# Sit-stand stool: product brief

**Who and why**
- People at high desks and counters who change between sitting, perching and standing through the day.
- They need a backless, height-adjustable swivel stool that lets them shift their weight and rest their feet.

**Use**
- Indoors, on hard floors and carpet; it must not mark the floor.
- One user at a time, up to 100 kg, sitting from any side.

**Seat**
- Round and padded, 340 to 420 mm across.
- Lowest height, unloaded: 670 mm or less. Height travel: at least 180 mm.
- Turns without end.
- Tips 5 to 10 degrees in every direction, stops softly and levels itself.
- Carries 1,000 N up to 150 mm off centre, with a factor of 1.5 against permanent bending.

**Height control**
- Within reach from any side, without looking.
- Works with 50 N or less. The empty seat rises by itself and sinks under the user.
- Never touched by the tipping seat.

**Foot rest**
- Usable from all sides, its top 150 to 250 mm above the floor.
- Takes 1,100 N straight down at any point without permanent bending, and without tipping the empty stool.

**Safety**
- No open gap for fingers in the tipping joint.

**Size and mass**
- Fits within a 700 mm circle on the floor.
- 10 kg or less, so that one person can carry it.

**Volume**
- 50,000 a year. Processes and suppliers are open.

## Design

**What the loads ask**

Three cases set the structure. A sitter of 1,000 N, 150 mm off centre, puts 150 N m into everything from seat to floor. On an uneven floor two opposite feet may carry it all: 500 N + 150 N m / 0.598 m = 750 N on one foot. A person stepping on the foot rest over a leg is worse for that leg: 1,100 N × (299 + 191) / 598 = 900 N. The third case is stability: the same 1,100 N on an empty stool must fall inside the line between two feet.

**Four legs, and a foot ring that stays inside them**

With feet at 299 mm radius, four legs put the tipping line 299 / √2 = 211 mm from the axis. Five would reach that line from only 261 mm, but close the gaps for the sitter's feet from 90 to 72 degrees. The 700 mm circle has room for four, at 622 mm over the glides. The price is that four feet can rock on an uneven floor.

The foot ring is 408 mm across, so its edge at 204 mm stays 7 mm inside the line. It could clamp to the column and move up, but a clamp on a 50 mm tube would then hold 1,100 N by friction alone, and put 1,100 N × 191 mm = 210 N m of bending into the tube. Instead the ring lies on the base with a spoke over each leg. Four M8 screws at 53 mm radius hold it. With the load between two spokes, the two far screws take about 1 kN each. The ring's top is 192 mm above the floor.

**Two large castings**

Base and foot ring are die-cast in A380 aluminium and powder-coated. Welded steel legs would mean several joints per stool, 50,000 times a year. Casting asks for draft, even walls and no undercuts, so both are open underneath.

A leg is an upside-down channel with 4 mm walls. Its worst section is near 185 mm radius: 900 N × 114 mm / 1,800 mm³ = 57 MPa, against a yield of about 160. The hub is harder, because an open casting lets the column's sleeve twist. Two full-depth ribs per leg tie the sleeve to the side walls. The stress there is estimated at about 80 MPa and has to be tested.

Narrow grooves core the ring's spokes and rim. With the whole load over one spoke, its root sees about 117 N m / 1,600 mm³ = 73 MPa.

**Height: a bought gas column**

A screw spindle with a 6 mm pitch needs 33 turns for 200 mm, and it would change height whenever the user swivels. A self-locking gas column lifts, locks and swivels in one bought unit. We take the 50/28 size with 200 mm stroke and 350 N. The seat top goes from 603 to 803 mm, and 122 mm of the sliding tube stays inside the outer one at the top. Both ends are 1:20 cones that lock by themselves, engaged over 52 mm in the base and about 27 mm in the bowl under the seat.

**A release that works from every side**

A single lever is reachable from one side only. A hoop of 8 mm rod under the seat is reachable from all of them. Two arms join it to an 80 mm press plate over the valve pin. Lift the hoop anywhere and the plate rocks about its rim on that side, so its middle goes down. The hand has a lever of 108 mm and the pin 40 mm. With 90 N at the pin and about 19 N net from the return springs, the pull is 109 × 40 / 108 = 40 N.

The plate rests 1.2 mm above the pin, since cones seat at slightly different heights. Opening the valve by 2.5 mm takes a 10 mm lift. Two springs, 17 N together, carry the 6 N hoop level. The socket's rim in the bowl stops the plate.

**Tipping just below the sitter**

A rounded foot would also let the stool lean, but 8 degrees at 803 mm carries the seat 112 mm sideways. We put the pivot 27 mm below the seat top, where the same angle moves it 4 mm.

The joint is a pressed steel dome held between an acetal ball above and a sintered steel seat below. Around it stands a ring of natural rubber, 88 mm outside and 52 inside, squeezed by 5 of its 45.7 mm: 3,960 mm² × 3.5 MPa × 5 / 45.7 = 1.5 kN. That exceeds the sitter's weight, so the dome stays up against the slippery ball. A heavier load drops it 0.6 mm onto the steel seat. At about 7.4 degrees the upper plate meets a polyurethane buffer on the lower plate's rim, and it stops at about 8.

Both plates are 3.04 mm S355 steel, pressed and zinc-plated. A rubber bellows closes the gap between them.

**Room for the hand**

The hoop stays level while the seat tips towards it. So the 12 mm plywood board sits 18 mm up inside the cushion, and what hangs down round it is a soft foam lip. At full tilt 25 mm stay free between hoop and hard cover; with the board at the cushion's lower edge it would be 7 mm.

The cushion is moulded foam. Its sewn cover is stapled under the board, and a polypropylene cover hides the staples.

**Bought parts and assembly**

Column, screws, washer, lock nut, T-nuts and staples are bought.

1. Push the glides into the base and screw on the foot ring from below. Set the column in from above.
2. Lay springs, release hoop, underside cover with bellows, and lower plate in the bowl, and screw the plate down.
3. Stack the tilt joint and tighten its lock nut until the washer meets the spacer.
4. Screw on the upholstered seat and the underside cover, then set the head on the column. The first sitting locks both cones.

**Check against the brief**

- Seat 340 to 420 mm: met, 382 mm.
- Lowest height 670 mm, travel 180 mm: met, 603 mm and 200 mm.
- Endless swivel: met.
- Tip 5 to 10 degrees, soft stop, self-levelling: met on angle, about 8 degrees. The softness of the stop, which the buffer gives over the last 0.6 degrees, and the levelling moment, estimated at 50 N m, are to be tested.
- 1,000 N off centre with a factor of 1.5: to be tested. The bowl is the weakest casting, at an estimated 95 MPa, a factor of 1.7.
- Control from any side at 50 N: met by calculation, 40 N in line with the arms and 42 N over a return spring. It must be lifted on one side or pressed down; lifting both sides evenly does nothing. A pull of more than about 160 N at the stop bends an arm. A strong hand can reach that, so thicker arms are still to be worked out.
- Seat rises empty and sinks under the user: met for users well above the column's 350 N.
- Control clear of the seat: met. With the hoop lifted to its stop and the seat fully tipped, 12 mm remain to the hard cover and 11 mm to the soft lip, which is tight for a hand. Fingers over the hoop can be pinched there, so the hoop must still be set lower.
- Foot rest 150 to 250 mm high, usable from all sides: met, 192 mm all round. It doesn't rise with the seat, so it is 611 mm below the highest seat. That is more than a sitter's lower leg, and the buyer has yet to be asked whether the ring must rise too.
- 1,100 N on the foot rest: no tipping, met by 7 mm. Strength is to be tested, at 1,300 N for some margin, above all in the rim between spokes, which also twists.
- No open finger gap in the joint: met by the bellows.
- No marks on the floor: to be tested on hard floors and carpet; the glides are polyurethane.
- 700 mm circle: met, 622 mm.
- 10 kg: estimated at 8.9 kg, to be weighed.

The underside cover is trapped once the tilt joint is closed, so replacing it means opening the joint.

design.py (build123d, millimetres) builds the pieces and their assembly, and ends with product, the parts list, where each made piece names the folder of its shop programs. Its other words: bodies: what moves as one, the first standing still; joins: how the copies of a body hold; joints: a tree, each at 0 in the pose drawn; after: joints that move first; holds_by: the pair that keeps a setting, or hand, or load; stops: copies that meet at the end of a range; followers: pushed along until they touch; springs: their two ends; order: each copy with the way it comes from, and how far; show: about six seconds of the product at work; seat: steadied by a rider; carries: the load of its use; yearly: how many are made in a year; spec: the ratings, loads, sizes and flows of such a product.

FILE: design.py
from collections import namedtuple
from math import asin, cos, degrees, radians, sin, sqrt, tan

from build123d import *


DRAFT, CAST_FILLET, CAST_STOCK = 1.5, 1, 0.4
CONE, WEDGE = 1 / 20, 0.02  # the column's self-holding taper on the diameter, and how tight a sitter drives it
SHEET = 3.04  # 11 gauge
Screw = namedtuple("Screw", "d pitch drill clear boss tapped drilled cored")  # diameters, then depths of its hole
M6, M8 = Screw(6, 1, 5, 6.6, 12, 14.5, 16.5, 19), Screw(8, 1.25, 6.8, 9, 16, 19.5, 22, 26)

# Base, from the floor
LEGS, FOOT_R, FOOT_L, FOOT_W, GLIDE_T = 4, 299, 22, 22, 4
ROOT_W, WEB_R, LEG_EDGE = 36, 48, 8  # a leg's width at the axis, the web between two legs, the top edges
BASE_TOP, BASE_UNDER, BASE_FLAT_R, LEG_BLEND, BLEND = 143, 91, 70, 40, 60
KNEE_TOP, KNEE_R, KNEE_UNDER, KNEE_UNDER_R = 51, 34, 40, 13
LEG_WALL, RIB, LEG_RIBS, SLEEVE_D = 4, 3, (72, 150, 225), 60
TIE, TIE_ANGLE, TIE_L = 3.5, 20, 35  # two full-depth ribs a leg tie the sleeve to its side walls
RING_SCREW_R, RING_SCREW_L, RING_GRIP = 53, 25, 8
PLUG_W, PLUG_L, PLUG_WALL, PLUG_PLAY = 14, 20, 2.5, 0.2
BARBS, BARB_TIGHT, BARB_L, BARB_ANGLE = (4, 9, 14), 0.6, 3, 12  # drawn free
HEEL_R, TIP_R = FOOT_R - FOOT_L / 2, FOOT_R + FOOT_L / 2

# Foot ring, from its seat on the base
RING_R, RING_H, RIM_W = 204, 49, 26
RIM_H = 15  # a solid rim of 13 would carry a foot, but a die casting must be cored
HUB_H, HUB_FLAT_R, HUB_GAP = 31, 42, 1
SPOKE_W, SPOKE_WEB_R, SPOKE_END_R = 18, 50, 16
RING_EDGE, RIM_EDGE, UNDER_EDGE = 5, 9, 3
RING_WALL, POCKET_EDGE, POCKET_R, HUB_RIB_R = 4.5, 3.2, 96, 29.5
RIM_WALL, RIM_RIB, GROOVE_EDGE = 6.4, 5, 1.2
GATE_FLAT = 0.7  # where the gate is sanded off at the back of the rim

# Gas column, at its lowest
TUBE_D, RAM_D, TUBE_TOP, COLLAR_H = 50, 28, 432, 6
TUBE_BOTTOM, RAM_BOTTOM, STROKE = 90, 110, 200
RAM_CONE, PIN_D, PIN_PROUD = 30, 8, 7
PIN_OPENS, PIN_PUSH, PIN_TRAVEL = 2.5, 3.4, 3.5  # the valve is fully open, the ring stops, the pin bottoms
PIN_PLAY = 1.2  # lost motion over the pin, since the cone seats higher or lower from one column to the next

# Bowl and release ring. Lifted anywhere, the ring rocks the press plate about its rim, takes up the play and pushes the valve pin in.
BOWL_BOTTOM, BOWL_H, BOWL_SPHERE, BOWL_WALL = 463, 46, 98, 3
SLOT_W, SLOT_R, HEAD_ANGLE = 15, 53, 42
HOOP_R, HOOP_D = 148, 7.938  # stock rod of 5/16 inch
ARM_D = HOOP_D
SOCKET_D, STOP_D, PRESS_D, PRESS_PLAY, ARM_START = 40, 38, 80, 0.6, 25
LID_SCREW_R, LID_SCREW_L, BOWL_RIB = 54, 16, 4
SPRING_R, SPRING_D, SPRING_WIRE, SPRING_COILS = 31, 10, 0.9, 9  # two springs hold the press plate up, clear of the pin
SPRING_FREE, SPRING_L, PEG_D, PEG_H = 36, 27, 7.4, 13
RAM_TOP = BOWL_BOTTOM + RAM_CONE
PIN_TOP = RAM_TOP + PIN_PROUD
PRESS_Z = PIN_TOP + PIN_PLAY
HOOP_Z = PRESS_Z - ARM_D / 2
ARM_L = round(HOOP_R - HOOP_D / 2 - ARM_START)
RELEASE = degrees(asin((PIN_PLAY + PIN_PUSH) / (PRESS_D / 2)))

# Seat, from the lower edge of the cushion
SEAT_Z, SEAT_R, SEAT_H, SHOULDER_H, SHOULDER_EDGE, SEAT_EDGE = 533, 191, 70, 58, 20, 15
CROWN_FLAT_R, CROWN_ARC = 70, 1000
CLOTH, SEAM_H, HEM, STITCH = 1.5, 46, 10, 7
RECESS, LIP_R = 18, 173  # the board lies up inside a soft lip of foam, so that at full tilt 25 mm stay free over the release ring
WRAP_R, BOARD_R, BOARD_T, BOARD_HOLE = 145, 169, 12, 44
TNUT_D, TNUT_L, TNUT_FLANGE, TNUT_T, TNUT_SEAT = 7.5, 10.5, 19, 1.5, 20
PAN_R, PAN_DISH_R, PAN_HOLE_R, PAN_DEPTH, PAN_WALL, KEY_HOLE = 165, 115, 88, 7.5, 2.2, 13
PAN_SCREW_R, WOOD_D, WOOD_L, PILOT_D, WELL_D, WELL_FLOOR = 132, 3.5, 13, 2.5, 9, 2.5
STAPLES, STAPLE_R, STAPLE_W, STAPLE_L = 48, 159, 12.8, 8
BOARD_Z = SEAT_Z + RECESS

# Tilt joint. The rubber carries and levels the seat and holds the upper plate's dome up against the acetal ball.
# The ball seat catches the dome under a heavy load, and the buffer on the lower plate's rim stops the tilt.
BELLOWS_R, FOLDS = 83, 7  # flush with the bowl's rim, which leaves no ledge to pinch a finger
BELLOWS_T, FOLD_BEND, FOLD_DEPTH, BEAD, LIP_SQUEEZE = 1, 1, 3.5, 2.8, 0.25
TILT, BUFFER_T, BUFFER_WALL, BUFFER_GRIP, BUFFER_TIGHT, BUFFER_SQUEEZE = 8, 3.5, 2, 6, 0.2, 0.8  # drawn free
LID_R, LID_BEND, HAT_R, HAT_FOOT_R, HAT_H = 69, 6, 17, 29, 8
PLATE_W, PLATE_CORNER, SEAT_SCREW_PITCH, SEAT_SCREW_L = 184, 36, 146, 14
DOME_R, DOME_H, DOME_HOLE, DOME_BEND = 40, 12, 25, 6
BALL_D, BALL_H, BALL_WALL, BALL_CORES, BALL_CORE_D, BALL_CORE_R = 40, 8.5, 2.5, 10, 6, 12
DISH_D, DISH_H, STEM_D, BALL_PLAY = 38, 9, 28, 0.6
SPACER_D, SPACER_WALL, SPACER_L = 12.7, 2.1, 11.5  # 1/2 inch tube
BOLT_L, BOLT_CLEAR, WASHER_T = 50, 8.4, 3
RUBBER_ID, RUBBER_OD, RUBBER_FLARE, RUBBER_SQUEEZE = 52, 88, 3, 5  # drawn free
LID_Z = PRESS_Z + SHEET
HAT_Z = LID_Z + SHEET + HAT_H
PLATE_Z = BOARD_Z - SHEET
PIVOT_Z = PLATE_Z - DOME_H + DOME_R
BALL_Z = PLATE_Z - DOME_H + SHEET
SPACER_Z = BALL_Z + BALL_H - SPACER_L
STOP_Z = PIVOT_Z - (DOME_R - DOME_H) / cos(radians(TILT)) - LID_R * tan(radians(TILT))  # of the fully tilted upper plate, over the rim
LID_H = round(STOP_Z + BUFFER_SQUEEZE - BUFFER_T - LID_Z, 1)

UP, DOWN = (Align.CENTER, Align.CENTER, Align.MIN), (Align.CENTER, Align.CENTER, Align.MAX)


def ring_of(radius, start=0):
    return [(radius * cos(radians(start + 90 * k)), radius * sin(radians(start + 90 * k))) for k in range(4)]


RING_SCREWS = ring_of(RING_SCREW_R)
LID_SCREWS = ring_of(LID_SCREW_R, 45)
SEAT_SCREWS = ring_of(SEAT_SCREW_PITCH / sqrt(2), 45)
PAN_SCREWS = ring_of(PAN_SCREW_R, 45)
SPRINGS = ring_of(SPRING_R, 90)[::2]


def lean(height, angle=DRAFT):
    return height * tan(radians(angle))


def section(*corners):
    """A face in the XZ plane from corners (r, z) or (r, z, fillet radius)."""
    with BuildSketch(Plane.XZ) as sketch:
        Polygon(*[c[:2] for c in corners], align=None)
        for r, z, *radius in corners:
            if radius:
                fillet(sketch.vertices().sort_by_distance((r, z))[0], radius[0])
    return sketch.sketch


def turned(*corners):
    with BuildPart() as body:
        revolve(section(*corners))
    return body.part


def drafted(plan, z, height, angle):
    """A plan drawn up from z, narrowing by the angle."""
    with BuildPart() as body:
        with BuildSketch(Plane.XY.offset(z)):
            add(plan)
        extrude(amount=height)
        draft(body.faces().filter_by(lambda face: abs(face.normal_at().Z) < 0.5), Plane.XY.offset(z), angle)
    return body.part


def screw_hole(m, tapped):
    """A blind hole from z = 0 down: cored in the die, then drilled and tapped."""
    drill, core = m.drill / 2, m.drill / 2 - 0.15
    with BuildPart() as hole:
        add(turned((0, 0), (core, 0), (core - lean(m.cored), -m.cored, CAST_FILLET), (0, -m.cored)))
        if tapped:
            add(turned((0, 0), (m.d / 2, 0), (m.d / 2, -m.tapped), (drill, -m.tapped), (drill, -m.drilled), (0, -m.drilled - lean(drill, 31))))
    return hole.part


def leg_star(inset):
    """The legs in plan, drawn up with draft."""
    reach, root = TIP_R + 10, ROOT_W / 2 - inset
    tip = root - (ROOT_W - FOOT_W) / 2 * reach / FOOT_R
    with BuildSketch() as plan:
        with PolarLocations(0, LEGS):
            Polygon((0, -root), (reach, -tip), (reach, tip), (0, root), align=None)
        fillet(plan.vertices().sort_by_distance((0, 0))[:LEGS], WEB_R + inset)
    return drafted(plan.sketch, 0, BASE_TOP + 5, DRAFT)


def leg_sweep(inset):
    """The legs' side view, turned about the column."""
    top, tip = BASE_TOP - inset, TIP_R - inset
    return turned((0, 0), (tip, 0), (tip - lean(KNEE_TOP), KNEE_TOP - inset * 0.7, KNEE_R - inset), (BASE_FLAT_R, top, LEG_BLEND), (0, top))


def leg_body(inset):
    """The solid legs down to the floor, or with an inset the room inside them."""
    with BuildPart() as legs:
        add(leg_sweep(inset))
        add(leg_star(inset), mode=Mode.INTERSECT)
        fillet([e for e in legs.edges(Select.NEW) if e.center().Z > 1], LEG_EDGE - inset)
    return legs.part


def under_base():
    """The room under the legs."""
    return turned((0, -20), (TIP_R + 200, -20), (TIP_R + 200, GLIDE_T), (HEEL_R + 1, GLIDE_T), (HEEL_R, KNEE_UNDER, KNEE_UNDER_R), (BASE_FLAT_R, BASE_UNDER, BLEND), (0, BASE_UNDER))


def plug(width, length, z=0, angle=DRAFT):
    with BuildSketch() as plan:
        RectangleRounded(width, width, width / 2 - 3)
    return drafted(plan.sketch, GLIDE_T + z, length, angle)


def leg_rib(r):
    z = BASE_UNDER + (KNEE_UNDER - BASE_UNDER) * (r - BASE_FLAT_R) / (HEEL_R - BASE_FLAT_R) - 5
    root = RIB / 2 + lean(BASE_TOP - z)
    return turned((r - RIB / 2, z), (r + RIB / 2, z), (r + root, BASE_TOP), (r - root, BASE_TOP))


def base_hollows():
    """The legs are open underneath, between the hub's sleeve, its ties, the cross ribs and the heels."""
    with BuildSketch() as ties:
        for side in (-1, 1):
            with PolarLocations(TUBE_D / 2, LEGS, side * TIE_ANGLE):
                Rectangle(TIE_L, TIE, align=(Align.MIN, Align.CENTER))
    with BuildPart() as pockets:
        add(leg_body(LEG_WALL))
        add(turned((SLEEVE_D / 2 - lean(BASE_TOP), 0), (SLEEVE_D / 2, BASE_TOP), (HEEL_R - lean(BASE_TOP), BASE_TOP), (HEEL_R, 0)), mode=Mode.INTERSECT)
        fillet([e for e in pockets.edges(Select.NEW) if e.center().Z > 1], CAST_FILLET)
        add([leg_rib(r) for r in LEG_RIBS] + [drafted(tie, BASE_UNDER - 1, BASE_TOP, -1) for tie in ties.faces()], mode=Mode.SUBTRACT)
        fillet([e for e in pockets.edges(Select.NEW) if e.bounding_box().size.Z > 1], CAST_FILLET)
        with Locations([(x, y, BASE_TOP - RING_GRIP) for x, y in RING_SCREWS]):
            Cone(M8.boss / 2, M8.boss / 2 + lean(RING_GRIP, 5), RING_GRIP, align=UP, mode=Mode.SUBTRACT)
            Cone(M8.clear / 2 + lean(RING_GRIP, 3), M8.clear / 2, RING_GRIP, align=UP)
    with BuildPart() as sockets:  # for the glides
        with PolarLocations(FOOT_R, LEGS):
            add(plug(PLUG_W, KNEE_TOP + 10))
        add(leg_sweep(LEG_WALL - 0.5), mode=Mode.INTERSECT)
        fillet([e for e in sockets.edges(Select.NEW) if e.center().Z > PLUG_L], CAST_FILLET)
    return [under_base(), pockets.part, sockets.part]


def base_bore():
    """Takes the standard 50 mm column cone, 1:20."""
    r = (TUBE_D - WEDGE) / 2
    return turned((0, BASE_UNDER), (r - CONE * (BASE_TOP - BASE_UNDER) / 2, BASE_UNDER), (r, BASE_TOP), (0, BASE_TOP))


def make_base():
    with BuildPart() as base:
        add(leg_body(0))
        for hollow in (*base_hollows(), base_bore()):
            add(hollow, mode=Mode.SUBTRACT)
    return base.part


def make_glide():
    with BuildPart() as glide:
        with BuildSketch() as pad:
            Rectangle(FOOT_L + 2, FOOT_W + 2)
            fillet(pad.vertices().group_by(Axis.X)[-1], LEG_EDGE + 2)
            fillet(pad.vertices().group_by(Axis.X)[0], 4)
        extrude(amount=GLIDE_T)
        fillet(glide.edges().group_by(Axis.Z)[0], 2)
        add(plug(PLUG_W - PLUG_PLAY, PLUG_L))
        add([plug(PLUG_W + BARB_TIGHT - 2 * lean(z), BARB_L, z, BARB_ANGLE) for z in BARBS])
        add(plug(PLUG_W - 2 * PLUG_WALL, PLUG_L + 2, -1.5, -0.5), mode=Mode.SUBTRACT)  # hollow
        fillet(glide.edges(Select.NEW).group_by(Axis.Z)[0], 0.8)
    return glide.part


def under_ring(lift=0):
    """The room under spokes and rim."""
    rim = RING_H - RIM_H + lift
    return turned((0, -20), (RING_R + 200, -20), (RING_R + 200, rim), (RING_R - RIM_W - 12, rim, LEG_BLEND), (BASE_FLAT_R, lift, LEG_BLEND / 2), (0, lift))


def ring_body(inset, edge):
    """Hub, spokes and rim down to the base, or with an inset the room inside them."""
    hub, top, outer, inner = HUB_H - inset, RING_H - inset, RING_R - inset, RING_R - RIM_W + inset
    with BuildSketch() as window:
        Circle(inner - lean(RING_H - RIM_H))
        with Locations((SPOKE_W / 2 - inset, SPOKE_W / 2 - inset)):
            Rectangle(RING_R, RING_R, align=Align.MIN, mode=Mode.INTERSECT)
        fillet(window.vertices().sort_by_distance((0, 0))[1:], SPOKE_END_R + inset)
        fillet(window.vertices().sort_by_distance((0, 0))[0], SPOKE_WEB_R + inset)
    with BuildPart() as wheel:
        add(turned((0, -1), (outer + lean(RING_H - RIM_H), -1), (outer - lean(RIM_H), top, RIM_EDGE - inset), (inner - 8, top, BLEND), (HUB_FLAT_R, hub, BLEND), (0, hub)))
        with PolarLocations(0, LEGS):
            add(drafted(window.sketch, -2, RING_H + 5, -DRAFT), mode=Mode.SUBTRACT)
        fillet([e for e in wheel.edges(Select.NEW) if e.bounding_box().min.Z > hub - 1], edge)
    return wheel.part


def ring_grooves():
    """Narrow grooves core the spokes and, either side of a middle rib, the rim; they leave most of the strength."""
    mouth, floor, e, slope = RING_H - RIM_H - 1, RING_H - RIM_WALL, GROOVE_EDGE, lean(RIM_H - RIM_WALL, 2.5)
    inner, outer, wall = RING_R - (RIM_W + RIM_RIB) / 2, RING_R - (RIM_W - RIM_RIB) / 2, RING_R - RIM_WALL
    with BuildPart() as grooves:  # the radii at the rib and in the outer groove are chamfers
        add(ring_body(RIM_WALL, e))
        add(turned((BASE_FLAT_R, 0), (inner, 0), (inner, mouth), (inner - slope, floor - e), (inner - slope - 2 * e, floor + e), (BASE_FLAT_R, floor + e)), mode=Mode.INTERSECT)
        add(turned((outer, mouth), (wall, mouth), (wall - slope, floor - e), (wall - slope - e, floor), (outer + slope + e, floor), (outer + slope, floor - e)))
    return grooves.part


def make_foot_ring(tapped=True):
    bore = TUBE_D / 2 + HUB_GAP
    with BuildSketch() as ribs:
        with PolarLocations(HUB_RIB_R, LEGS):
            Rectangle(RIB, 2 * SPOKE_W)
    with BuildPart() as pockets:  # hub and spoke roots are open underneath, but for four ribs and four bosses
        add(ring_body(RING_WALL, POCKET_EDGE))
        add(turned((0, -2), (POCKET_R, -2), (POCKET_R - lean(RING_H, 20), RING_H), (0, RING_H)), mode=Mode.INTERSECT)
        fillet([e for e in pockets.edges(Select.NEW) if e.center().Z > 1], CAST_FILLET)
        add([drafted(rib, -2, RING_H, -DRAFT) for rib in ribs.faces()], mode=Mode.SUBTRACT)
        fillet([e for e in pockets.edges(Select.NEW) if e.center().Z > 1], CAST_FILLET)
        with Locations([(x, y, -2) for x, y in RING_SCREWS]):
            Cone(M8.boss / 2, M8.boss / 2 + lean(RING_H), RING_H, align=UP, mode=Mode.SUBTRACT)
    with BuildPart() as ring:
        add(ring_body(0, RING_EDGE))
        add(under_ring(), mode=Mode.SUBTRACT)
        fillet(ring.edges(Select.NEW), UNDER_EDGE)
        add([pockets.part, ring_grooves()], mode=Mode.SUBTRACT)
        Cone(bore - lean(HUB_H, 2), bore, HUB_H, align=UP, mode=Mode.SUBTRACT)
        with Locations([Location((x, y, 0), (180, 0, 0)) for x, y in RING_SCREWS]):
            add(screw_hole(M8, tapped), mode=Mode.SUBTRACT)
        split(bisect_by=Plane.XZ.offset(GATE_FLAT - RING_R))
    return ring.part


def make_column_tube():  # the bought column's fixed part; guide bush, rod and bearing inside it
    r, top, seam, guide = TUBE_D / 2, TUBE_TOP - TUBE_BOTTOM, TUBE_TOP - TUBE_BOTTOM - COLLAR_H, RAM_D / 2 + 0.05
    cone, floor = BASE_TOP - TUBE_BOTTOM, RAM_BOTTOM - TUBE_BOTTOM
    return turned((0, 0), (r - CONE * cone / 2, 0), (r, cone), (r, seam - 0.4), (r - 0.4, seam), (r, seam + 0.4), (r, top, 3.5),
                  (guide + 2, top), (guide + 2, top - 4), (guide, top - 4), (guide, floor), (0, floor))


def make_column_ram():
    r, top, bore = RAM_D / 2, RAM_TOP - RAM_BOTTOM, PIN_D / 2 + 0.05
    floor = top - PIN_PROUD - PIN_TRAVEL
    return turned((0, 0), (r, 0), (r, top - RAM_CONE), (r - CONE * RAM_CONE / 2, top, 2), (bore, top), (bore, floor), (0, floor))


def make_valve_pin():
    with BuildPart() as pin:
        Cylinder(PIN_D / 2, 2 * PIN_PROUD, align=DOWN)
        fillet(pin.edges().group_by(Axis.Z)[-1], 3)
    return pin.part


def bowl_dome(inset=0):
    with BuildPart() as dome:
        with Locations((0, 0, BOWL_SPHERE)):
            Sphere(BOWL_SPHERE - inset)
        split(bisect_by=Plane.XY.offset(BOWL_H), keep=Keep.BOTTOM)
    return dome.part


def socket_bore(z):
    """Takes the standard 28 mm seat cone, 1:20. It is bored to a gauge, since it sets the height of the valve pin."""
    return RAM_D - WEDGE - CONE * z


def make_bowl(machined=True):
    seat, press, top = LID_Z - BOWL_BOTTOM, PRESS_Z - BOWL_BOTTOM, BOWL_H + 2
    stop = press - (PRESS_D + STOP_D) / 2 * tan(radians(RELEASE))  # the socket's rim stops the press plate
    lip = sqrt((BOWL_SPHERE - BOWL_WALL) ** 2 - (BOWL_SPHERE - BOWL_H) ** 2) + 0.3
    with BuildSketch() as ribs:
        with PolarLocations(SOCKET_D / 2 - 2, 4, 45):
            Rectangle(BOWL_SPHERE, BOWL_RIB + 2 * lean(seat), align=(Align.MIN, Align.CENTER))
    with BuildPart() as inside:  # socket, bosses, and ribs that centre the press plate
        add([drafted(rib, 0, top, DRAFT) for rib in ribs.faces()])
        for d, z, spots in ((SOCKET_D, stop, [(0, 0)]), (M6.boss, seat, LID_SCREWS)):
            with Locations(spots):
                Cone(d / 2 + lean(z), d / 2 - lean(top - z), top, align=UP)
            fillet([e for e in inside.edges(Select.NEW) if e.bounding_box().size.Z > 5], RIB)
        with Locations([(x, y, press - SPRING_L) for x, y in SPRINGS]):  # seats and pegs for the return springs
            add(turned((0, -SPRING_L), (SPRING_D / 2 + 0.5 + lean(SPRING_L, 3), -SPRING_L), (SPRING_D / 2 + 0.5, 0), (PEG_D / 2, 0), (PEG_D / 2 - lean(PEG_H), PEG_H, 2), (0, PEG_H)))
    with BuildPart() as pockets:
        add(bowl_dome(BOWL_WALL))
        add(inside.part, mode=Mode.SUBTRACT)
        fillet([e for e in pockets.edges(Select.NEW) if e.center().Z < seat], CAST_FILLET)
    with BuildPart() as bowl:
        add(bowl_dome())
        add(pockets.part, mode=Mode.SUBTRACT)
        add(turned((0, stop), (STOP_D / 2, stop), (PRESS_D / 2 + PRESS_PLAY, stop - 4.5, 1.5), (PRESS_D / 2 + PRESS_PLAY + 0.4, seat),
                   (lip - 3, seat, CAST_FILLET), (lip, BOWL_H), (0, BOWL_H)), mode=Mode.SUBTRACT)
        with BuildSketch(Plane.XY.offset(BOWL_WALL)):
            with PolarLocations(SLOT_R, 2):
                RectangleRounded(BOWL_SPHERE, SLOT_W, 2, align=(Align.MIN, Align.CENTER))
        extrude(amount=BOWL_H, taper=-3, mode=Mode.SUBTRACT)
        stock = 0 if machined else CAST_STOCK
        Cone(socket_bore(0) / 2 - stock, socket_bore(stop) / 2 - stock, stop, align=UP, mode=Mode.SUBTRACT)
        with Locations([(x, y, seat) for x, y in LID_SCREWS]):
            add(screw_hole(M6, machined), mode=Mode.SUBTRACT)
    return bowl.part


def make_release_ring():  # its butt weld is dressed flush
    with BuildPart() as hoop:
        Torus(HOOP_R, HOOP_D / 2)
    return hoop.part


def make_release_arm():
    with BuildPart() as arm:
        with BuildSketch(Plane.YZ):
            Circle(ARM_D / 2)
        extrude(amount=ARM_L)
    return arm.part


def make_press_plate():
    with BuildPart() as plate:
        Cylinder(PRESS_D / 2, SHEET, align=UP)
    return plate.part


def make_return_spring():
    with BuildPart() as spring:
        with BuildSketch():
            Circle(SPRING_D / 2)
            Circle(SPRING_D / 2 - SPRING_WIRE, mode=Mode.SUBTRACT)
        extrude(amount=SPRING_L)
    return spring.part


def lower_plate_faces(rim):
    """Underside and upper side of the lower tilt plate, from the axis out."""
    shift = SHEET * tan(asin(HAT_H / sqrt(HAT_H ** 2 + (HAT_FOOT_R - HAT_R) ** 2)) / 2)
    under = [(0, HAT_H), (HAT_R, HAT_H, LID_BEND), (HAT_FOOT_R, 0, LID_BEND + SHEET), (LID_R, 0, LID_BEND + SHEET), (LID_R, rim)]
    upper = [(0, HAT_H + SHEET), (HAT_R + shift, HAT_H + SHEET, LID_BEND + SHEET), (HAT_FOOT_R + shift, SHEET, LID_BEND), (LID_R - SHEET, SHEET, LID_BEND), (LID_R - SHEET, rim)]
    return under, upper


def make_lower_plate():
    under, upper = lower_plate_faces(LID_H)
    with BuildPart() as plate:
        add(turned(*under, *upper[::-1]))
        with BuildSketch():
            Circle(BOLT_CLEAR / 2)
            with Locations(LID_SCREWS):
                Circle(M6.clear / 2)
        extrude(amount=LID_H, mode=Mode.SUBTRACT)
    return plate.part

def make_buffer():  # a cap of 90 Shore A that grips the lower plate's rim
    inner, outer = LID_R - SHEET + BUFFER_TIGHT, LID_R - BUFFER_TIGHT
    return turned((inner, 0, 0.5), (inner, -BUFFER_GRIP), (inner - BUFFER_WALL, -BUFFER_GRIP), (inner - BUFFER_WALL + lean(BUFFER_GRIP), BUFFER_T, 2),
                  (outer + BUFFER_WALL - lean(BUFFER_GRIP), BUFFER_T, 2), (outer + BUFFER_WALL, -BUFFER_GRIP), (outer, -BUFFER_GRIP), (outer, 0, 0.5))


def above_dome(inset, top):
    """All that lies above the underside of the upper tilt plate, or above a face inset from it."""
    with BuildPart() as body:
        with Locations((0, 0, inset)):
            Cylinder(PLATE_W, top - inset, align=UP)
        with Locations((0, 0, DOME_R - DOME_H)):
            Sphere(DOME_R - inset)
        fillet(body.edges(Select.NEW).sort_by(Axis.Z)[0], DOME_BEND + inset)
    return body.part


def make_upper_plate():
    with BuildPart() as plate:
        with BuildSketch():
            RectangleRounded(PLATE_W, PLATE_W, PLATE_CORNER)
            Circle(DOME_HOLE / 2, mode=Mode.SUBTRACT)
            with Locations(SEAT_SCREWS):
                Circle(M6.clear / 2, mode=Mode.SUBTRACT)
        extrude(amount=DOME_H + 1, both=True)
        add(above_dome(0, DOME_R), mode=Mode.INTERSECT)
        add(above_dome(SHEET, DOME_R), mode=Mode.SUBTRACT)
    return plate.part


def make_ball_seat():  # solid under the spacer, so that the lock nut's clamp runs straight down to the lower plate
    radius = DOME_R + BALL_PLAY
    rim = PIVOT_Z - HAT_Z - sqrt(radius ** 2 - (DISH_D / 2 - 1) ** 2)
    with BuildPart() as seat:
        add(turned((0, 0), (STEM_D / 2, 0), (STEM_D / 2, rim - DISH_H, 1), (DISH_D / 2, rim - DISH_H), (DISH_D / 2, rim), (0, rim)))
        with Locations((0, 0, PIVOT_Z - HAT_Z)):
            Sphere(radius, mode=Mode.SUBTRACT)
        Cylinder(SPACER_D, SPACER_Z - HAT_Z, align=UP)  # leaves a flat in the dish for the spacer
        Cylinder(BOLT_CLEAR / 2, rim, align=UP, mode=Mode.SUBTRACT)
    return seat.part


def make_spacer():
    with BuildPart() as spacer:
        Cylinder(SPACER_D / 2, SPACER_L, align=UP)
        Hole(SPACER_D / 2 - SPACER_WALL)
    return spacer.part


def make_ball():
    radius, bore = PIVOT_Z - BALL_Z, SPACER_D / 2 + 0.1
    with BuildPart() as cores:
        with Locations((0, 0, BALL_H)), PolarLocations(BALL_CORE_R, BALL_CORES):
            Cone(BALL_CORE_D / 2 - lean(BALL_H), BALL_CORE_D / 2, BALL_H, align=DOWN)
        with Locations((0, 0, radius)):
            Sphere(radius - BALL_WALL, rotation=(0, 0, 180 / BALL_CORES), mode=Mode.INTERSECT)
        fillet(cores.edges(Select.NEW), 0.8)
    with BuildPart() as ball:
        add(turned((bore + lean(BALL_H, 1), 0), (BALL_D / 2, 0), (BALL_D / 2, BALL_H), (bore, BALL_H)))
        with Locations((0, 0, radius)):
            Sphere(radius, mode=Mode.INTERSECT)
        add(cores.part, mode=Mode.SUBTRACT)
    return ball.part


def make_rubber_spring():  # 55 Shore A; the flared ends of its bore sit on the lower plate's hat and the upper plate's dome
    inner, outer, height, flare = RUBBER_ID / 2, RUBBER_OD / 2, PLATE_Z - LID_Z - SHEET + RUBBER_SQUEEZE, RUBBER_FLARE
    return turned((inner + flare, 0), (outer, 0), (outer - lean(height, 0.5), height, 2), (inner + flare, height), (inner + lean(height, 0.5), height - flare, 3), (inner, flare))


def make_bellows():  # the round ends of its open V folds are three facets each
    half, crest = BELLOWS_T / 2, BELLOWS_R - BELLOWS_T / 2 - FOLD_BEND
    first, top = BOWL_BOTTOM + BOWL_H - LID_Z + FOLD_BEND + BELLOWS_T, PLATE_Z - LID_Z - half
    pitch, cuff, bead = (top - first - 2 * FOLD_BEND) / (FOLDS - 0.5), BEAD + 0.5, PAN_HOLE_R + PAN_WALL + 0.8
    turn = [(FOLD_BEND * cos(radians(a)), FOLD_BEND * sin(radians(a))) for a in (-75, -25, 25, 75)]
    folds = [(crest - FOLD_DEPTH - r if k % 2 else crest + r, first + k * pitch / 2 + z) for k in range(2 * FOLDS) for r, z in turn]
    with BuildPart() as bellows:
        with BuildSketch(Plane.XZ):
            with BuildLine():
                Polyline((LID_R - 1, cuff - half - 0.2), *folds, (BELLOWS_R, top), (bead + 2 * half, top))
                offset(amount=half, kind=Kind.INTERSECTION)
            make_face()
            with Locations((LID_R + half, cuff + half)):  # a bead hooks under the lower plate's bend
                Rectangle(2 * BEAD, BEAD, align=Align.MAX)
            with Locations((LID_R - LID_BEND - SHEET, LID_BEND + SHEET)):
                Circle(LID_BEND + SHEET, mode=Mode.SUBTRACT)
            with Locations((bead, top + half)):  # and one behind the underside cover's rim
                Rectangle(BEAD, PAN_DEPTH - PAN_WALL - SHEET, align=(Align.MIN, Align.MAX))
        revolve()
    return bellows.part


def make_board():
    with BuildPart() as board:
        with BuildSketch():
            Circle(BOARD_R)
            Circle(BOARD_HOLE / 2, mode=Mode.SUBTRACT)
            with Locations(SEAT_SCREWS):
                Circle(TNUT_D / 2, mode=Mode.SUBTRACT)
            with Locations(PAN_SCREWS):
                Circle(PILOT_D / 2, mode=Mode.SUBTRACT)
        extrude(amount=BOARD_T)
        with Locations([(x, y, BOARD_T) for x, y in SEAT_SCREWS]):
            Hole(TNUT_SEAT / 2, TNUT_T)
    return board.part


def crown():
    """The top of the seat, down to the lower edge of the seam allowance."""
    r = SEAT_R - CLOTH
    return turned((0, SEAM_H - HEM), (r, SEAM_H - HEM), (r, SHOULDER_H, SHOULDER_EDGE), (CROWN_FLAT_R, SEAT_H, CROWN_ARC), (0, SEAT_H))


def band_side(inset):
    """Corners of the band, from under the foam's lip up to the seam allowance."""
    return [(SEAT_R - 1.5 - inset, inset - CLOTH, SEAT_EDGE - inset), (SEAT_R - inset, SEAM_H - HEM)]


def facing_side(inset):
    """Corners of the facing, from its edge under the board down the inside of the foam's lip."""
    return [(WRAP_R, RECESS - inset), (BOARD_R - 0.8 * inset, RECESS - inset, 2.5 - inset), (LIP_R - inset, -CLOTH)]


def make_cover_top():
    with BuildPart() as cover:
        add(crown())
        offset(amount=-CLOTH, openings=cover.faces().sort_by(Axis.Z)[0])
    return cover.part


def make_cover_band():  # without its closing seam at the back and its allowance at the facing
    stitch = [(SEAT_R, SEAM_H - STITCH - 0.6), (SEAT_R - 0.4, SEAM_H - STITCH), (SEAT_R, SEAM_H - STITCH + 0.6)]
    hem = [(SEAT_R, SEAM_H, 0.9), (SEAT_R - CLOTH, SEAM_H)]
    return turned((LIP_R, -CLOTH), *band_side(0), *stitch, *hem, *band_side(CLOTH)[::-1], (LIP_R, 0))


def make_cover_facing():
    return turned(*facing_side(0), *facing_side(CLOTH)[::-1])


def make_cushion():
    with BuildPart() as cushion:
        add(crown())
        add(make_cover_top(), mode=Mode.SUBTRACT)
        add(turned((0, RECESS + BOARD_T), (BOARD_R, RECESS + BOARD_T), (BOARD_R + lean(BOARD_T), RECESS), (LIP_R, 0, 2), *band_side(CLOTH), (0, SEAM_H - HEM)))
    return cushion.part


def make_underside_cover():
    lip, dish, flange = LIP_SQUEEZE - SHEET - BELLOWS_T, PAN_DISH_R, WRAP_R + 3
    with BuildPart() as pan:
        add(turned((PAN_HOLE_R, lip), (PAN_HOLE_R + 0.3, -PAN_DEPTH, 3.2), (dish, -PAN_DEPTH, 40), (flange, -CLOTH - PAN_WALL, 40), (PAN_R - 0.1, -CLOTH - PAN_WALL, 1), (PAN_R, -CLOTH),
                   (flange, -CLOTH, 40), (dish, PAN_WALL - PAN_DEPTH, 40), (PAN_HOLE_R + PAN_WALL + 0.3, PAN_WALL - PAN_DEPTH, 1), (PAN_HOLE_R + PAN_WALL, lip)))
        with Locations(PAN_SCREWS):
            Cone(WELL_D / 2 + PAN_WALL + 0.3, WELL_D / 2 + PAN_WALL, WELL_FLOOR + 2, align=DOWN)
        fillet(pan.edges(Select.NEW), 1)
        with Locations(PAN_SCREWS):
            add(turned((0, 0), (WOOD_D / 2 + 0.2, 0), (WOOD_D / 2 + 0.2, WOOD_D / 2 - 0.2 - WELL_FLOOR), (WOOD_D, -WELL_FLOOR),
                       (WELL_D / 2, -WELL_FLOOR, 0.6), (WELL_D / 2 + lean(PAN_DEPTH), -PAN_DEPTH), (0, -PAN_DEPTH)), mode=Mode.SUBTRACT)
        with Locations(SEAT_SCREWS):
            Cone(KEY_HOLE / 2 + lean(PAN_DEPTH, 2), KEY_HOLE / 2, PAN_DEPTH, align=DOWN, mode=Mode.SUBTRACT)
    return pan.part


def socket_screw(m, length, key, *head):
    r, top = m.d / 2, head[-1][1]
    with BuildPart() as screw:
        add(turned((0, -length), (0.8 * r, -length), (r, 0.2 * r - length), (r, 0), *head, (0, top)))
        with BuildSketch(Plane.XY.offset(top)):
            RegularPolygon(key / 2, 6, major_radius=False)
        extrude(amount=-0.55 * top, mode=Mode.SUBTRACT)
    return screw.part


def make_ring_screw():
    return socket_screw(M8, RING_SCREW_L, 6, (6.5, 0), (6.5, 7.2), (5.85, 8))


def make_bowl_screw():
    return socket_screw(M6, LID_SCREW_L, 5, (5, 0), (5, 5.4), (4.5, 6))


def make_seat_screw():
    return socket_screw(M6, SEAT_SCREW_L, 4, (5.25, 0), (5.25, 1.4, 1.5), (2.6, 3.3))


def make_wood_screw():
    return turned((0, -WOOD_L), (0.15, -WOOD_L), (WOOD_D / 2, 4.2 - WOOD_L), (WOOD_D / 2, -WOOD_D / 2), (WOOD_D, 0), (0, 0))


def make_centre_bolt():
    return turned((0, -BOLT_L), (M8.d / 2, -BOLT_L), (M8.d / 2, 0), (9, 0), (9, 3, 1), (0, 3))


def make_washer():  # ISO 7094
    return turned((4.5, 0), (14, 0), (14, WASHER_T), (4.5, WASHER_T))


def make_lock_nut():
    with BuildPart() as nut:
        with BuildSketch():
            RegularPolygon(6.5, 6, major_radius=False)
        extrude(amount=6.8)
        with Locations((0, 0, 6.8)):
            Cone(6.1, 5.2, 2.4, align=UP)
        Hole(M8.d / 2)
    return nut.part


def make_t_nut():  # without its prongs
    return turned((M6.d / 2, 0), (TNUT_FLANGE / 2, 0), (TNUT_FLANGE / 2, -TNUT_T), (TNUT_D / 2, -TNUT_T), (TNUT_D / 2, -TNUT_L), (M6.d / 2, -TNUT_L))


def make_staple():
    with BuildPart() as staple:
        Box(0.95, STAPLE_W, STAPLE_L, align=UP)
        with Locations((0, 0, 0.65)):
            Box(1, STAPLE_W - 1.3, STAPLE_L, align=UP, mode=Mode.SUBTRACT)
    return staple.part


if __name__ == "__main__":
    head, flip = Rot(0, 0, HEAD_ANGLE), Rot(180, 0, 0)
    glide, arm, t_nut, wood_screw, staple = make_glide(), make_release_arm(), make_t_nut(), make_wood_screw(), make_staple()
    ring_screw, lid_screw, seat_screw, spring = make_ring_screw(), make_bowl_screw(), make_seat_screw(), make_return_spring()
    assembly = Compound(children=[
        Location() * make_base(),  # Base-1
        *[Rot(0, 0, 90 * k) * Pos(FOOT_R, 0, 0) * glide for k in range(LEGS)],  # Glide
        Pos(0, 0, BASE_TOP) * make_foot_ring(),  # Foot ring-1
        *[Pos(x, y, BASE_TOP - RING_GRIP) * flip * ring_screw for x, y in RING_SCREWS],  # Ring screw
        Pos(0, 0, TUBE_BOTTOM) * make_column_tube(),  # Column tube-1
        Pos(0, 0, RAM_BOTTOM) * make_column_ram(),  # Column ram-1
        Pos(0, 0, PIN_TOP) * make_valve_pin(),  # Valve pin-1
        head * Pos(0, 0, BOWL_BOTTOM) * make_bowl(),  # Bowl-1
        head * Pos(0, 0, HOOP_Z) * make_release_ring(),  # Release ring-1
        *[head * Rot(0, 0, a) * Pos(ARM_START, 0, HOOP_Z) * arm for a in (0, 180)],  # Release arm
        head * Pos(0, 0, PRESS_Z) * make_press_plate(),  # Press plate-1
        *[head * Pos(x, y, PRESS_Z - SPRING_L) * spring for x, y in SPRINGS],  # Return spring
        head * Pos(0, 0, LID_Z) * make_lower_plate(),  # Lower plate-1
        head * Pos(0, 0, LID_Z + LID_H) * make_buffer(),  # Buffer-1
        *[head * Pos(x, y, LID_Z + SHEET) * lid_screw for x, y in LID_SCREWS],  # Bowl screw
        head * Pos(0, 0, LID_Z + HAT_H) * flip * make_centre_bolt(),  # Centre bolt-1
        head * Pos(0, 0, HAT_Z) * make_ball_seat(),  # Ball seat-1
        head * Pos(0, 0, SPACER_Z) * make_spacer(),  # Spacer-1
        head * Pos(0, 0, BALL_Z) * make_ball(),  # Ball-1
        head * Pos(0, 0, BALL_Z + BALL_H) * make_washer(),  # Washer-1
        head * Pos(0, 0, BALL_Z + BALL_H + WASHER_T) * make_lock_nut(),  # Lock nut-1
        head * Pos(0, 0, LID_Z + SHEET - RUBBER_SQUEEZE / 2) * make_rubber_spring(),  # Rubber spring-1
        head * Pos(0, 0, LID_Z) * make_bellows(),  # Bellows-1
        head * Pos(0, 0, PLATE_Z) * make_upper_plate(),  # Upper plate-1
        head * Pos(0, 0, BOARD_Z) * make_board(),  # Seat board-1
        *[head * Pos(x, y, BOARD_Z + BOARD_T) * t_nut for x, y in SEAT_SCREWS],  # T-nut
        *[head * Pos(x, y, PLATE_Z) * flip * seat_screw for x, y in SEAT_SCREWS],  # Seat screw
        head * Pos(0, 0, SEAT_Z) * make_cushion(),  # Cushion-1
        head * Pos(0, 0, SEAT_Z) * make_cover_top(),  # Cover top-1
        head * Pos(0, 0, SEAT_Z) * make_cover_band(),  # Cover band-1
        head * Pos(0, 0, SEAT_Z) * make_cover_facing(),  # Cover facing-1
        *[head * Rot(0, 0, 360 * k / STAPLES) * Pos(STAPLE_R, 0, BOARD_Z - CLOTH) * staple for k in range(STAPLES)],  # Staple
        head * Pos(0, 0, BOARD_Z) * make_underside_cover(),  # Underside cover-1
        *[head * Pos(x, y, BOARD_Z - WELL_FLOOR) * flip * wood_screw for x, y in PAN_SCREWS],  # Cover screw
    ])


def copies(name, count=4):
    return [f"{name}-{k + 1}" for k in range(count)]


def made(name, material, finish, **more):
    return {name: {"folder": name.lower().replace(" ", "_"), "material": material, "finish": finish, **more}}


def threads(m, spots, z, depth):
    return [{"male": False, "d": m.d, "pitch": m.pitch, "from": [x, y, z], "to": [x, y, z + depth]} for x, y in spots]


WHITE, BEIGE, STEEL = "#e4e6e6 paint", "#cfc7b8 fabric", "structural steel S355"
COLUMN = f"self-locking gas spring column 50/28, class 3, stroke {STROKE}, 350 N"
ARM_X, ARM_Y = cos(radians(HEAD_ANGLE)), sin(radians(HEAD_ANGLE))
ABOVE, BELOW = [0, 0, 1], [0, 0, -1]

product = {
    "name": "Sit-stand swivel stool with gas lift and foot ring",
    "yearly": 50000,
    "pieces": {
        **made("Base", "aluminium A380", WHITE),
        **made("Glide", "TPU", "#8f8778 plastic"),
        **made("Foot ring", "aluminium A380", WHITE, threads=threads(M8, RING_SCREWS, 0, M8.tapped)),
        **made("Bowl", "aluminium A380", WHITE, threads=threads(M6, LID_SCREWS, LID_Z - BOWL_BOTTOM, -M6.tapped)),
        **made("Release ring", STEEL, WHITE),
        **made("Release arm", STEEL, WHITE),
        **made("Press plate", STEEL, WHITE),
        **made("Return spring", "spring steel", "blackened steel"),
        **made("Lower plate", STEEL, "zinc steel"),
        **made("Buffer", "TPU", "black plastic"),
        **made("Upper plate", STEEL, "zinc steel"),
        **made("Ball seat", "sintered steel", "blackened steel"),
        **made("Spacer", STEEL, "zinc steel"),
        **made("Ball", "acetal (POM)", "white plastic"),
        **made("Rubber spring", "rubber NR", "black rubber"),
        **made("Bellows", "rubber EPDM", "#c9c8c2 rubber"),
        **made("Seat board", "plywood", "plywood"),
        **made("Cushion", "foam", "#e8dfae foam"),
        **made("Cover top", "fabric", BEIGE),
        **made("Cover band", "fabric", BEIGE),
        **made("Cover facing", "fabric", BEIGE),
        **made("Underside cover", "PP", "#e4e6e6 plastic"),
        # Valve, piston, guide bush and thrust bearing are inside the column as sold
        "Column tube": {"bought": COLUMN, "material": "mild steel S235", "finish": WHITE, "grams": 650},
        "Column ram": {"bought": COLUMN, "material": "mild steel S235", "finish": WHITE, "grams": 750},
        "Valve pin": {"bought": COLUMN, "material": "acetal (POM)", "finish": "white plastic", "grams": 2},
        # Ring, bowl and seat screws are bought with a dry locking patch on the thread
        "Ring screw": {"bought": f"ISO4762 M8x{RING_SCREW_L}", "finish": "zinc steel"},
        "Bowl screw": {"bought": f"ISO4762 M6x{LID_SCREW_L}", "finish": "zinc steel"},
        "Seat screw": {"bought": f"ISO7380 M6x{SEAT_SCREW_L}", "finish": "zinc steel"},
        "Cover screw": {"bought": f"WOOD {WOOD_D}x{WOOD_L}"},
        "Lock nut": {"bought": "ISO7040 M8"},
        "Centre bolt": {"bought": f"projection weld screw M8x{BOLT_L} 8.8", "material": "bolt steel 23MnB4", "finish": "zinc steel", "grams": 23,
                        "threads": [{"male": True, "d": M8.d, "pitch": M8.pitch, "from": [0, 0, 22 - BOLT_L], "to": [0, 0, -BOLT_L]}]},
        "Washer": {"bought": "large washer ISO 7094 M8, 9 x 28 x 3", "material": "mild steel S235", "finish": "zinc steel", "grams": 13},
        "Staple": {"bought": f"upholstery staple 80/{STAPLE_L}", "material": "galvanised steel DX51D", "finish": "zinc steel", "grams": 0.13},
        "T-nut": {"bought": "four-prong T-nut M6x9", "material": "steel DC01", "finish": "zinc steel", "grams": 4, "threads": threads(M6, [(0, 0)], 0, -TNUT_L)},
    },
    "bodies": {
        "frame": ["Base-1"],
        "head": ["Column ram-1", "Bowl-1", *copies("Return spring", 2), "Lower plate-1", "Buffer-1", *copies("Bowl screw"), "Centre bolt-1", "Ball seat-1",
                 "Spacer-1", "Ball-1", "Washer-1", "Lock nut-1", "Rubber spring-1", "Bellows-1"],
        "handle": ["Release ring-1", "Release arm-1", "Release arm-2", "Press plate-1"],
        "pin": ["Valve pin-1"],
        "seat": ["Upper plate-1", "Seat board-1", *copies("T-nut"), *copies("Seat screw"), "Cushion-1", "Cover top-1", "Cover band-1", "Cover facing-1",
                 *copies("Staple", STAPLES), "Underside cover-1", *copies("Cover screw")],
    },
    "joins": [
        *[[glide, "Base-1", "press"] for glide in copies("Glide")],  # three barbs each
        ["Column tube-1", "Base-1", "press"],  # a self-holding cone, which sinks until it is tight
        ["Column ram-1", "Bowl-1", "press"],  # a self-holding cone too
        *[[f"Release arm-{k}", piece, "weld"] for k in (1, 2) for piece in ("Release ring-1", "Press plate-1")],  # MIG fillets
        ["Centre bolt-1", "Lower plate-1", "weld"],  # projection-welded under its head, before plating
        ["Buffer-1", "Lower plate-1", "press"],
        *[[nut, "Seat board-1", "press"] for nut in copies("T-nut")],  # held by their prongs, and drawn in by the seat screws
        ["Cushion-1", "Seat board-1", "glue"],
        *[[panel, "Cover band-1", "sew"] for panel in ("Cover top-1", "Cover facing-1")],
    ],
    "joints": [
        # Only the slide waits for the release; the swivel is always free
        {"name": "lift", "type": "turn-slide", "on": "frame", "moves": "head", "at": [0, 0, TUBE_TOP], "axis": ABOVE, "range": [0, STROKE],
         "after": {"release": RELEASE}, "holds_by": ["Column tube-1", "Column ram-1"]},
        # The plate rocks about any point of its rim, wherever the ring is lifted or pressed; this is one such axis
        {"name": "release", "type": "hinge", "on": "head", "moves": "handle", "at": [-PRESS_D / 2 * ARM_X, -PRESS_D / 2 * ARM_Y, LID_Z], "axis": [-ARM_Y, ARM_X, 0],
         "range": [0, RELEASE], "holds_by": ["Return spring-1", "Press plate-1"]},
        {"name": "valve", "type": "slide", "on": "head", "moves": "pin", "at": [0, 0, RAM_TOP], "axis": ABOVE, "range": [-PIN_TRAVEL, 0]},
        # The rubber's grip makes the column swivel with the seat, so this joint only tips
        {"name": "wobble", "type": "ball", "on": "head", "moves": "seat", "at": [0, 0, PIVOT_Z], "axis": ABOVE, "range": [-TILT, TILT],
         "holds_by": ["Rubber spring-1", "Upper plate-1"]},
    ],
    "stops": [{"joint": "release", "at": RELEASE, "between": ["Press plate-1", "Bowl-1"]},
              *[{"joint": f"wobble.{way}", "at": end, "between": ["Upper plate-1", "Buffer-1"]} for way in ("tilt", "lean") for end in (-TILT, TILT)]],
    "followers": [{"joint": "valve", "between": ["Valve pin-1", "Press plate-1"], "toward": 1}],
    "springs": [{"copy": f"Return spring-{k + 1}", "from": ["head", [x, y, PRESS_Z - SPRING_L]], "to": ["handle", [x, y, PRESS_Z]]}
                for k, (x, y) in enumerate(ring_of(SPRING_R, HEAD_ANGLE + 90)[::2])],

    "order": [
        {"put": ["Base-1"]},
        {"put": copies("Glide"), "from": BELOW, "travel": 30},
        {"put": ["Foot ring-1"], "from": ABOVE, "travel": 30},
        {"put": copies("Ring screw"), "from": BELOW, "travel": 70},
        {"put": ["Column tube-1", "Column ram-1", "Valve pin-1"], "from": ABOVE, "travel": 110},
        {"group": "release ring", "steps": [
            {"put": ["Press plate-1"]},
            {"put": ["Release arm-1", "Release arm-2"], "from": BELOW, "travel": 10},
            {"put": ["Release ring-1"], "from": BELOW, "travel": 15}]},
        {"group": "cover", "steps": [{"put": ["Cover top-1"]}, {"put": ["Cover band-1"], "from": BELOW, "travel": 15}, {"put": ["Cover facing-1"], "from": BELOW, "travel": 25}]},
        {"group": "pad", "steps": [
            {"put": ["Seat board-1"]},
            {"put": copies("T-nut"), "from": ABOVE, "travel": 15},
            {"put": ["Cushion-1"], "from": ABOVE, "travel": 20},
            {"put": ["@cover"], "from": ABOVE, "travel": 110},  # pulled over the pad, and its facing tucked up to the board
            {"put": copies("Staple", STAPLES), "from": BELOW, "travel": 12}]},
        {"group": "lid", "steps": [{"put": ["Lower plate-1"]}, {"put": ["Centre bolt-1"], "from": BELOW, "travel": 65}, {"put": ["Buffer-1"], "from": ABOVE, "travel": 10}]},
        {"group": "skirt", "steps": [{"put": ["Underside cover-1"]}, {"put": ["Bellows-1"], "from": ABOVE, "travel": 50}]},
        {"group": "seat", "steps": [
            {"put": ["Bowl-1"]},
            {"put": copies("Return spring", 2), "from": ABOVE, "travel": 40},
            {"put": ["@release ring"], "from": ABOVE, "travel": 25},
            {"put": ["@skirt"], "from": ABOVE, "travel": 15},
            {"put": ["@lid"], "from": ABOVE, "travel": 55},
            {"put": copies("Bowl screw"), "from": ABOVE, "travel": 75},
            {"put": ["Ball seat-1", "Rubber spring-1"], "from": ABOVE, "travel": 65},
            {"put": ["Spacer-1"], "from": ABOVE, "travel": 30},
            {"put": ["Upper plate-1"], "from": ABOVE, "travel": 30},
            {"put": ["Ball-1"], "from": ABOVE, "travel": 30},  # with a smear of silicone grease, which doesn't swell the rubber
            {"put": ["Washer-1"], "from": ABOVE, "travel": 20},
            {"put": ["Lock nut-1"], "from": ABOVE, "travel": 20},  # squeezes the rubber until the washer meets the spacer; 18 N m
            {"put": ["@pad"], "from": ABOVE, "travel": 20},
            {"put": copies("Seat screw") + copies("Cover screw"), "from": BELOW, "travel": 30}]},
        {"put": ["@seat"], "from": ABOVE, "travel": 45},
    ],
    "show": [
        {"move": {"release": RELEASE}, "seconds": 0.5},
        {"move": {"lift.slide": STROKE}, "seconds": 1.3},
        {"move": {"release": 0}, "seconds": 0.4},
        {"move": {"lift.turn": 360}, "seconds": 1.5},
        {"move": {"wobble.tilt": TILT}, "seconds": 0.5},
        {"move": {"wobble.tilt": -TILT}, "seconds": 0.7},
        {"move": {"wobble.tilt": 0, "release": RELEASE}, "seconds": 0.5},
        {"move": {"lift.slide": 0}, "seconds": 1},
        {"move": {"release": 0}, "seconds": 0.3},
    ],
    "carries": [{"on": ["Cover top-1"], "newtons": 1100}],
    "spec": {
        "size": [2 * TIP_R, 2 * TIP_R, SEAT_Z + SEAT_H],
        "loads": [{"on": "Foot ring-1", "newtons": 1300, "way": BELOW, "at": [*ring_of(RING_R - RIM_W / 2, 45)[0], BASE_TOP + RING_H]}],
        "work": [{"drive": "release", "by": "hand", "out": "valve", "travel": PIN_OPENS, "newtons": 90}],
    },
}
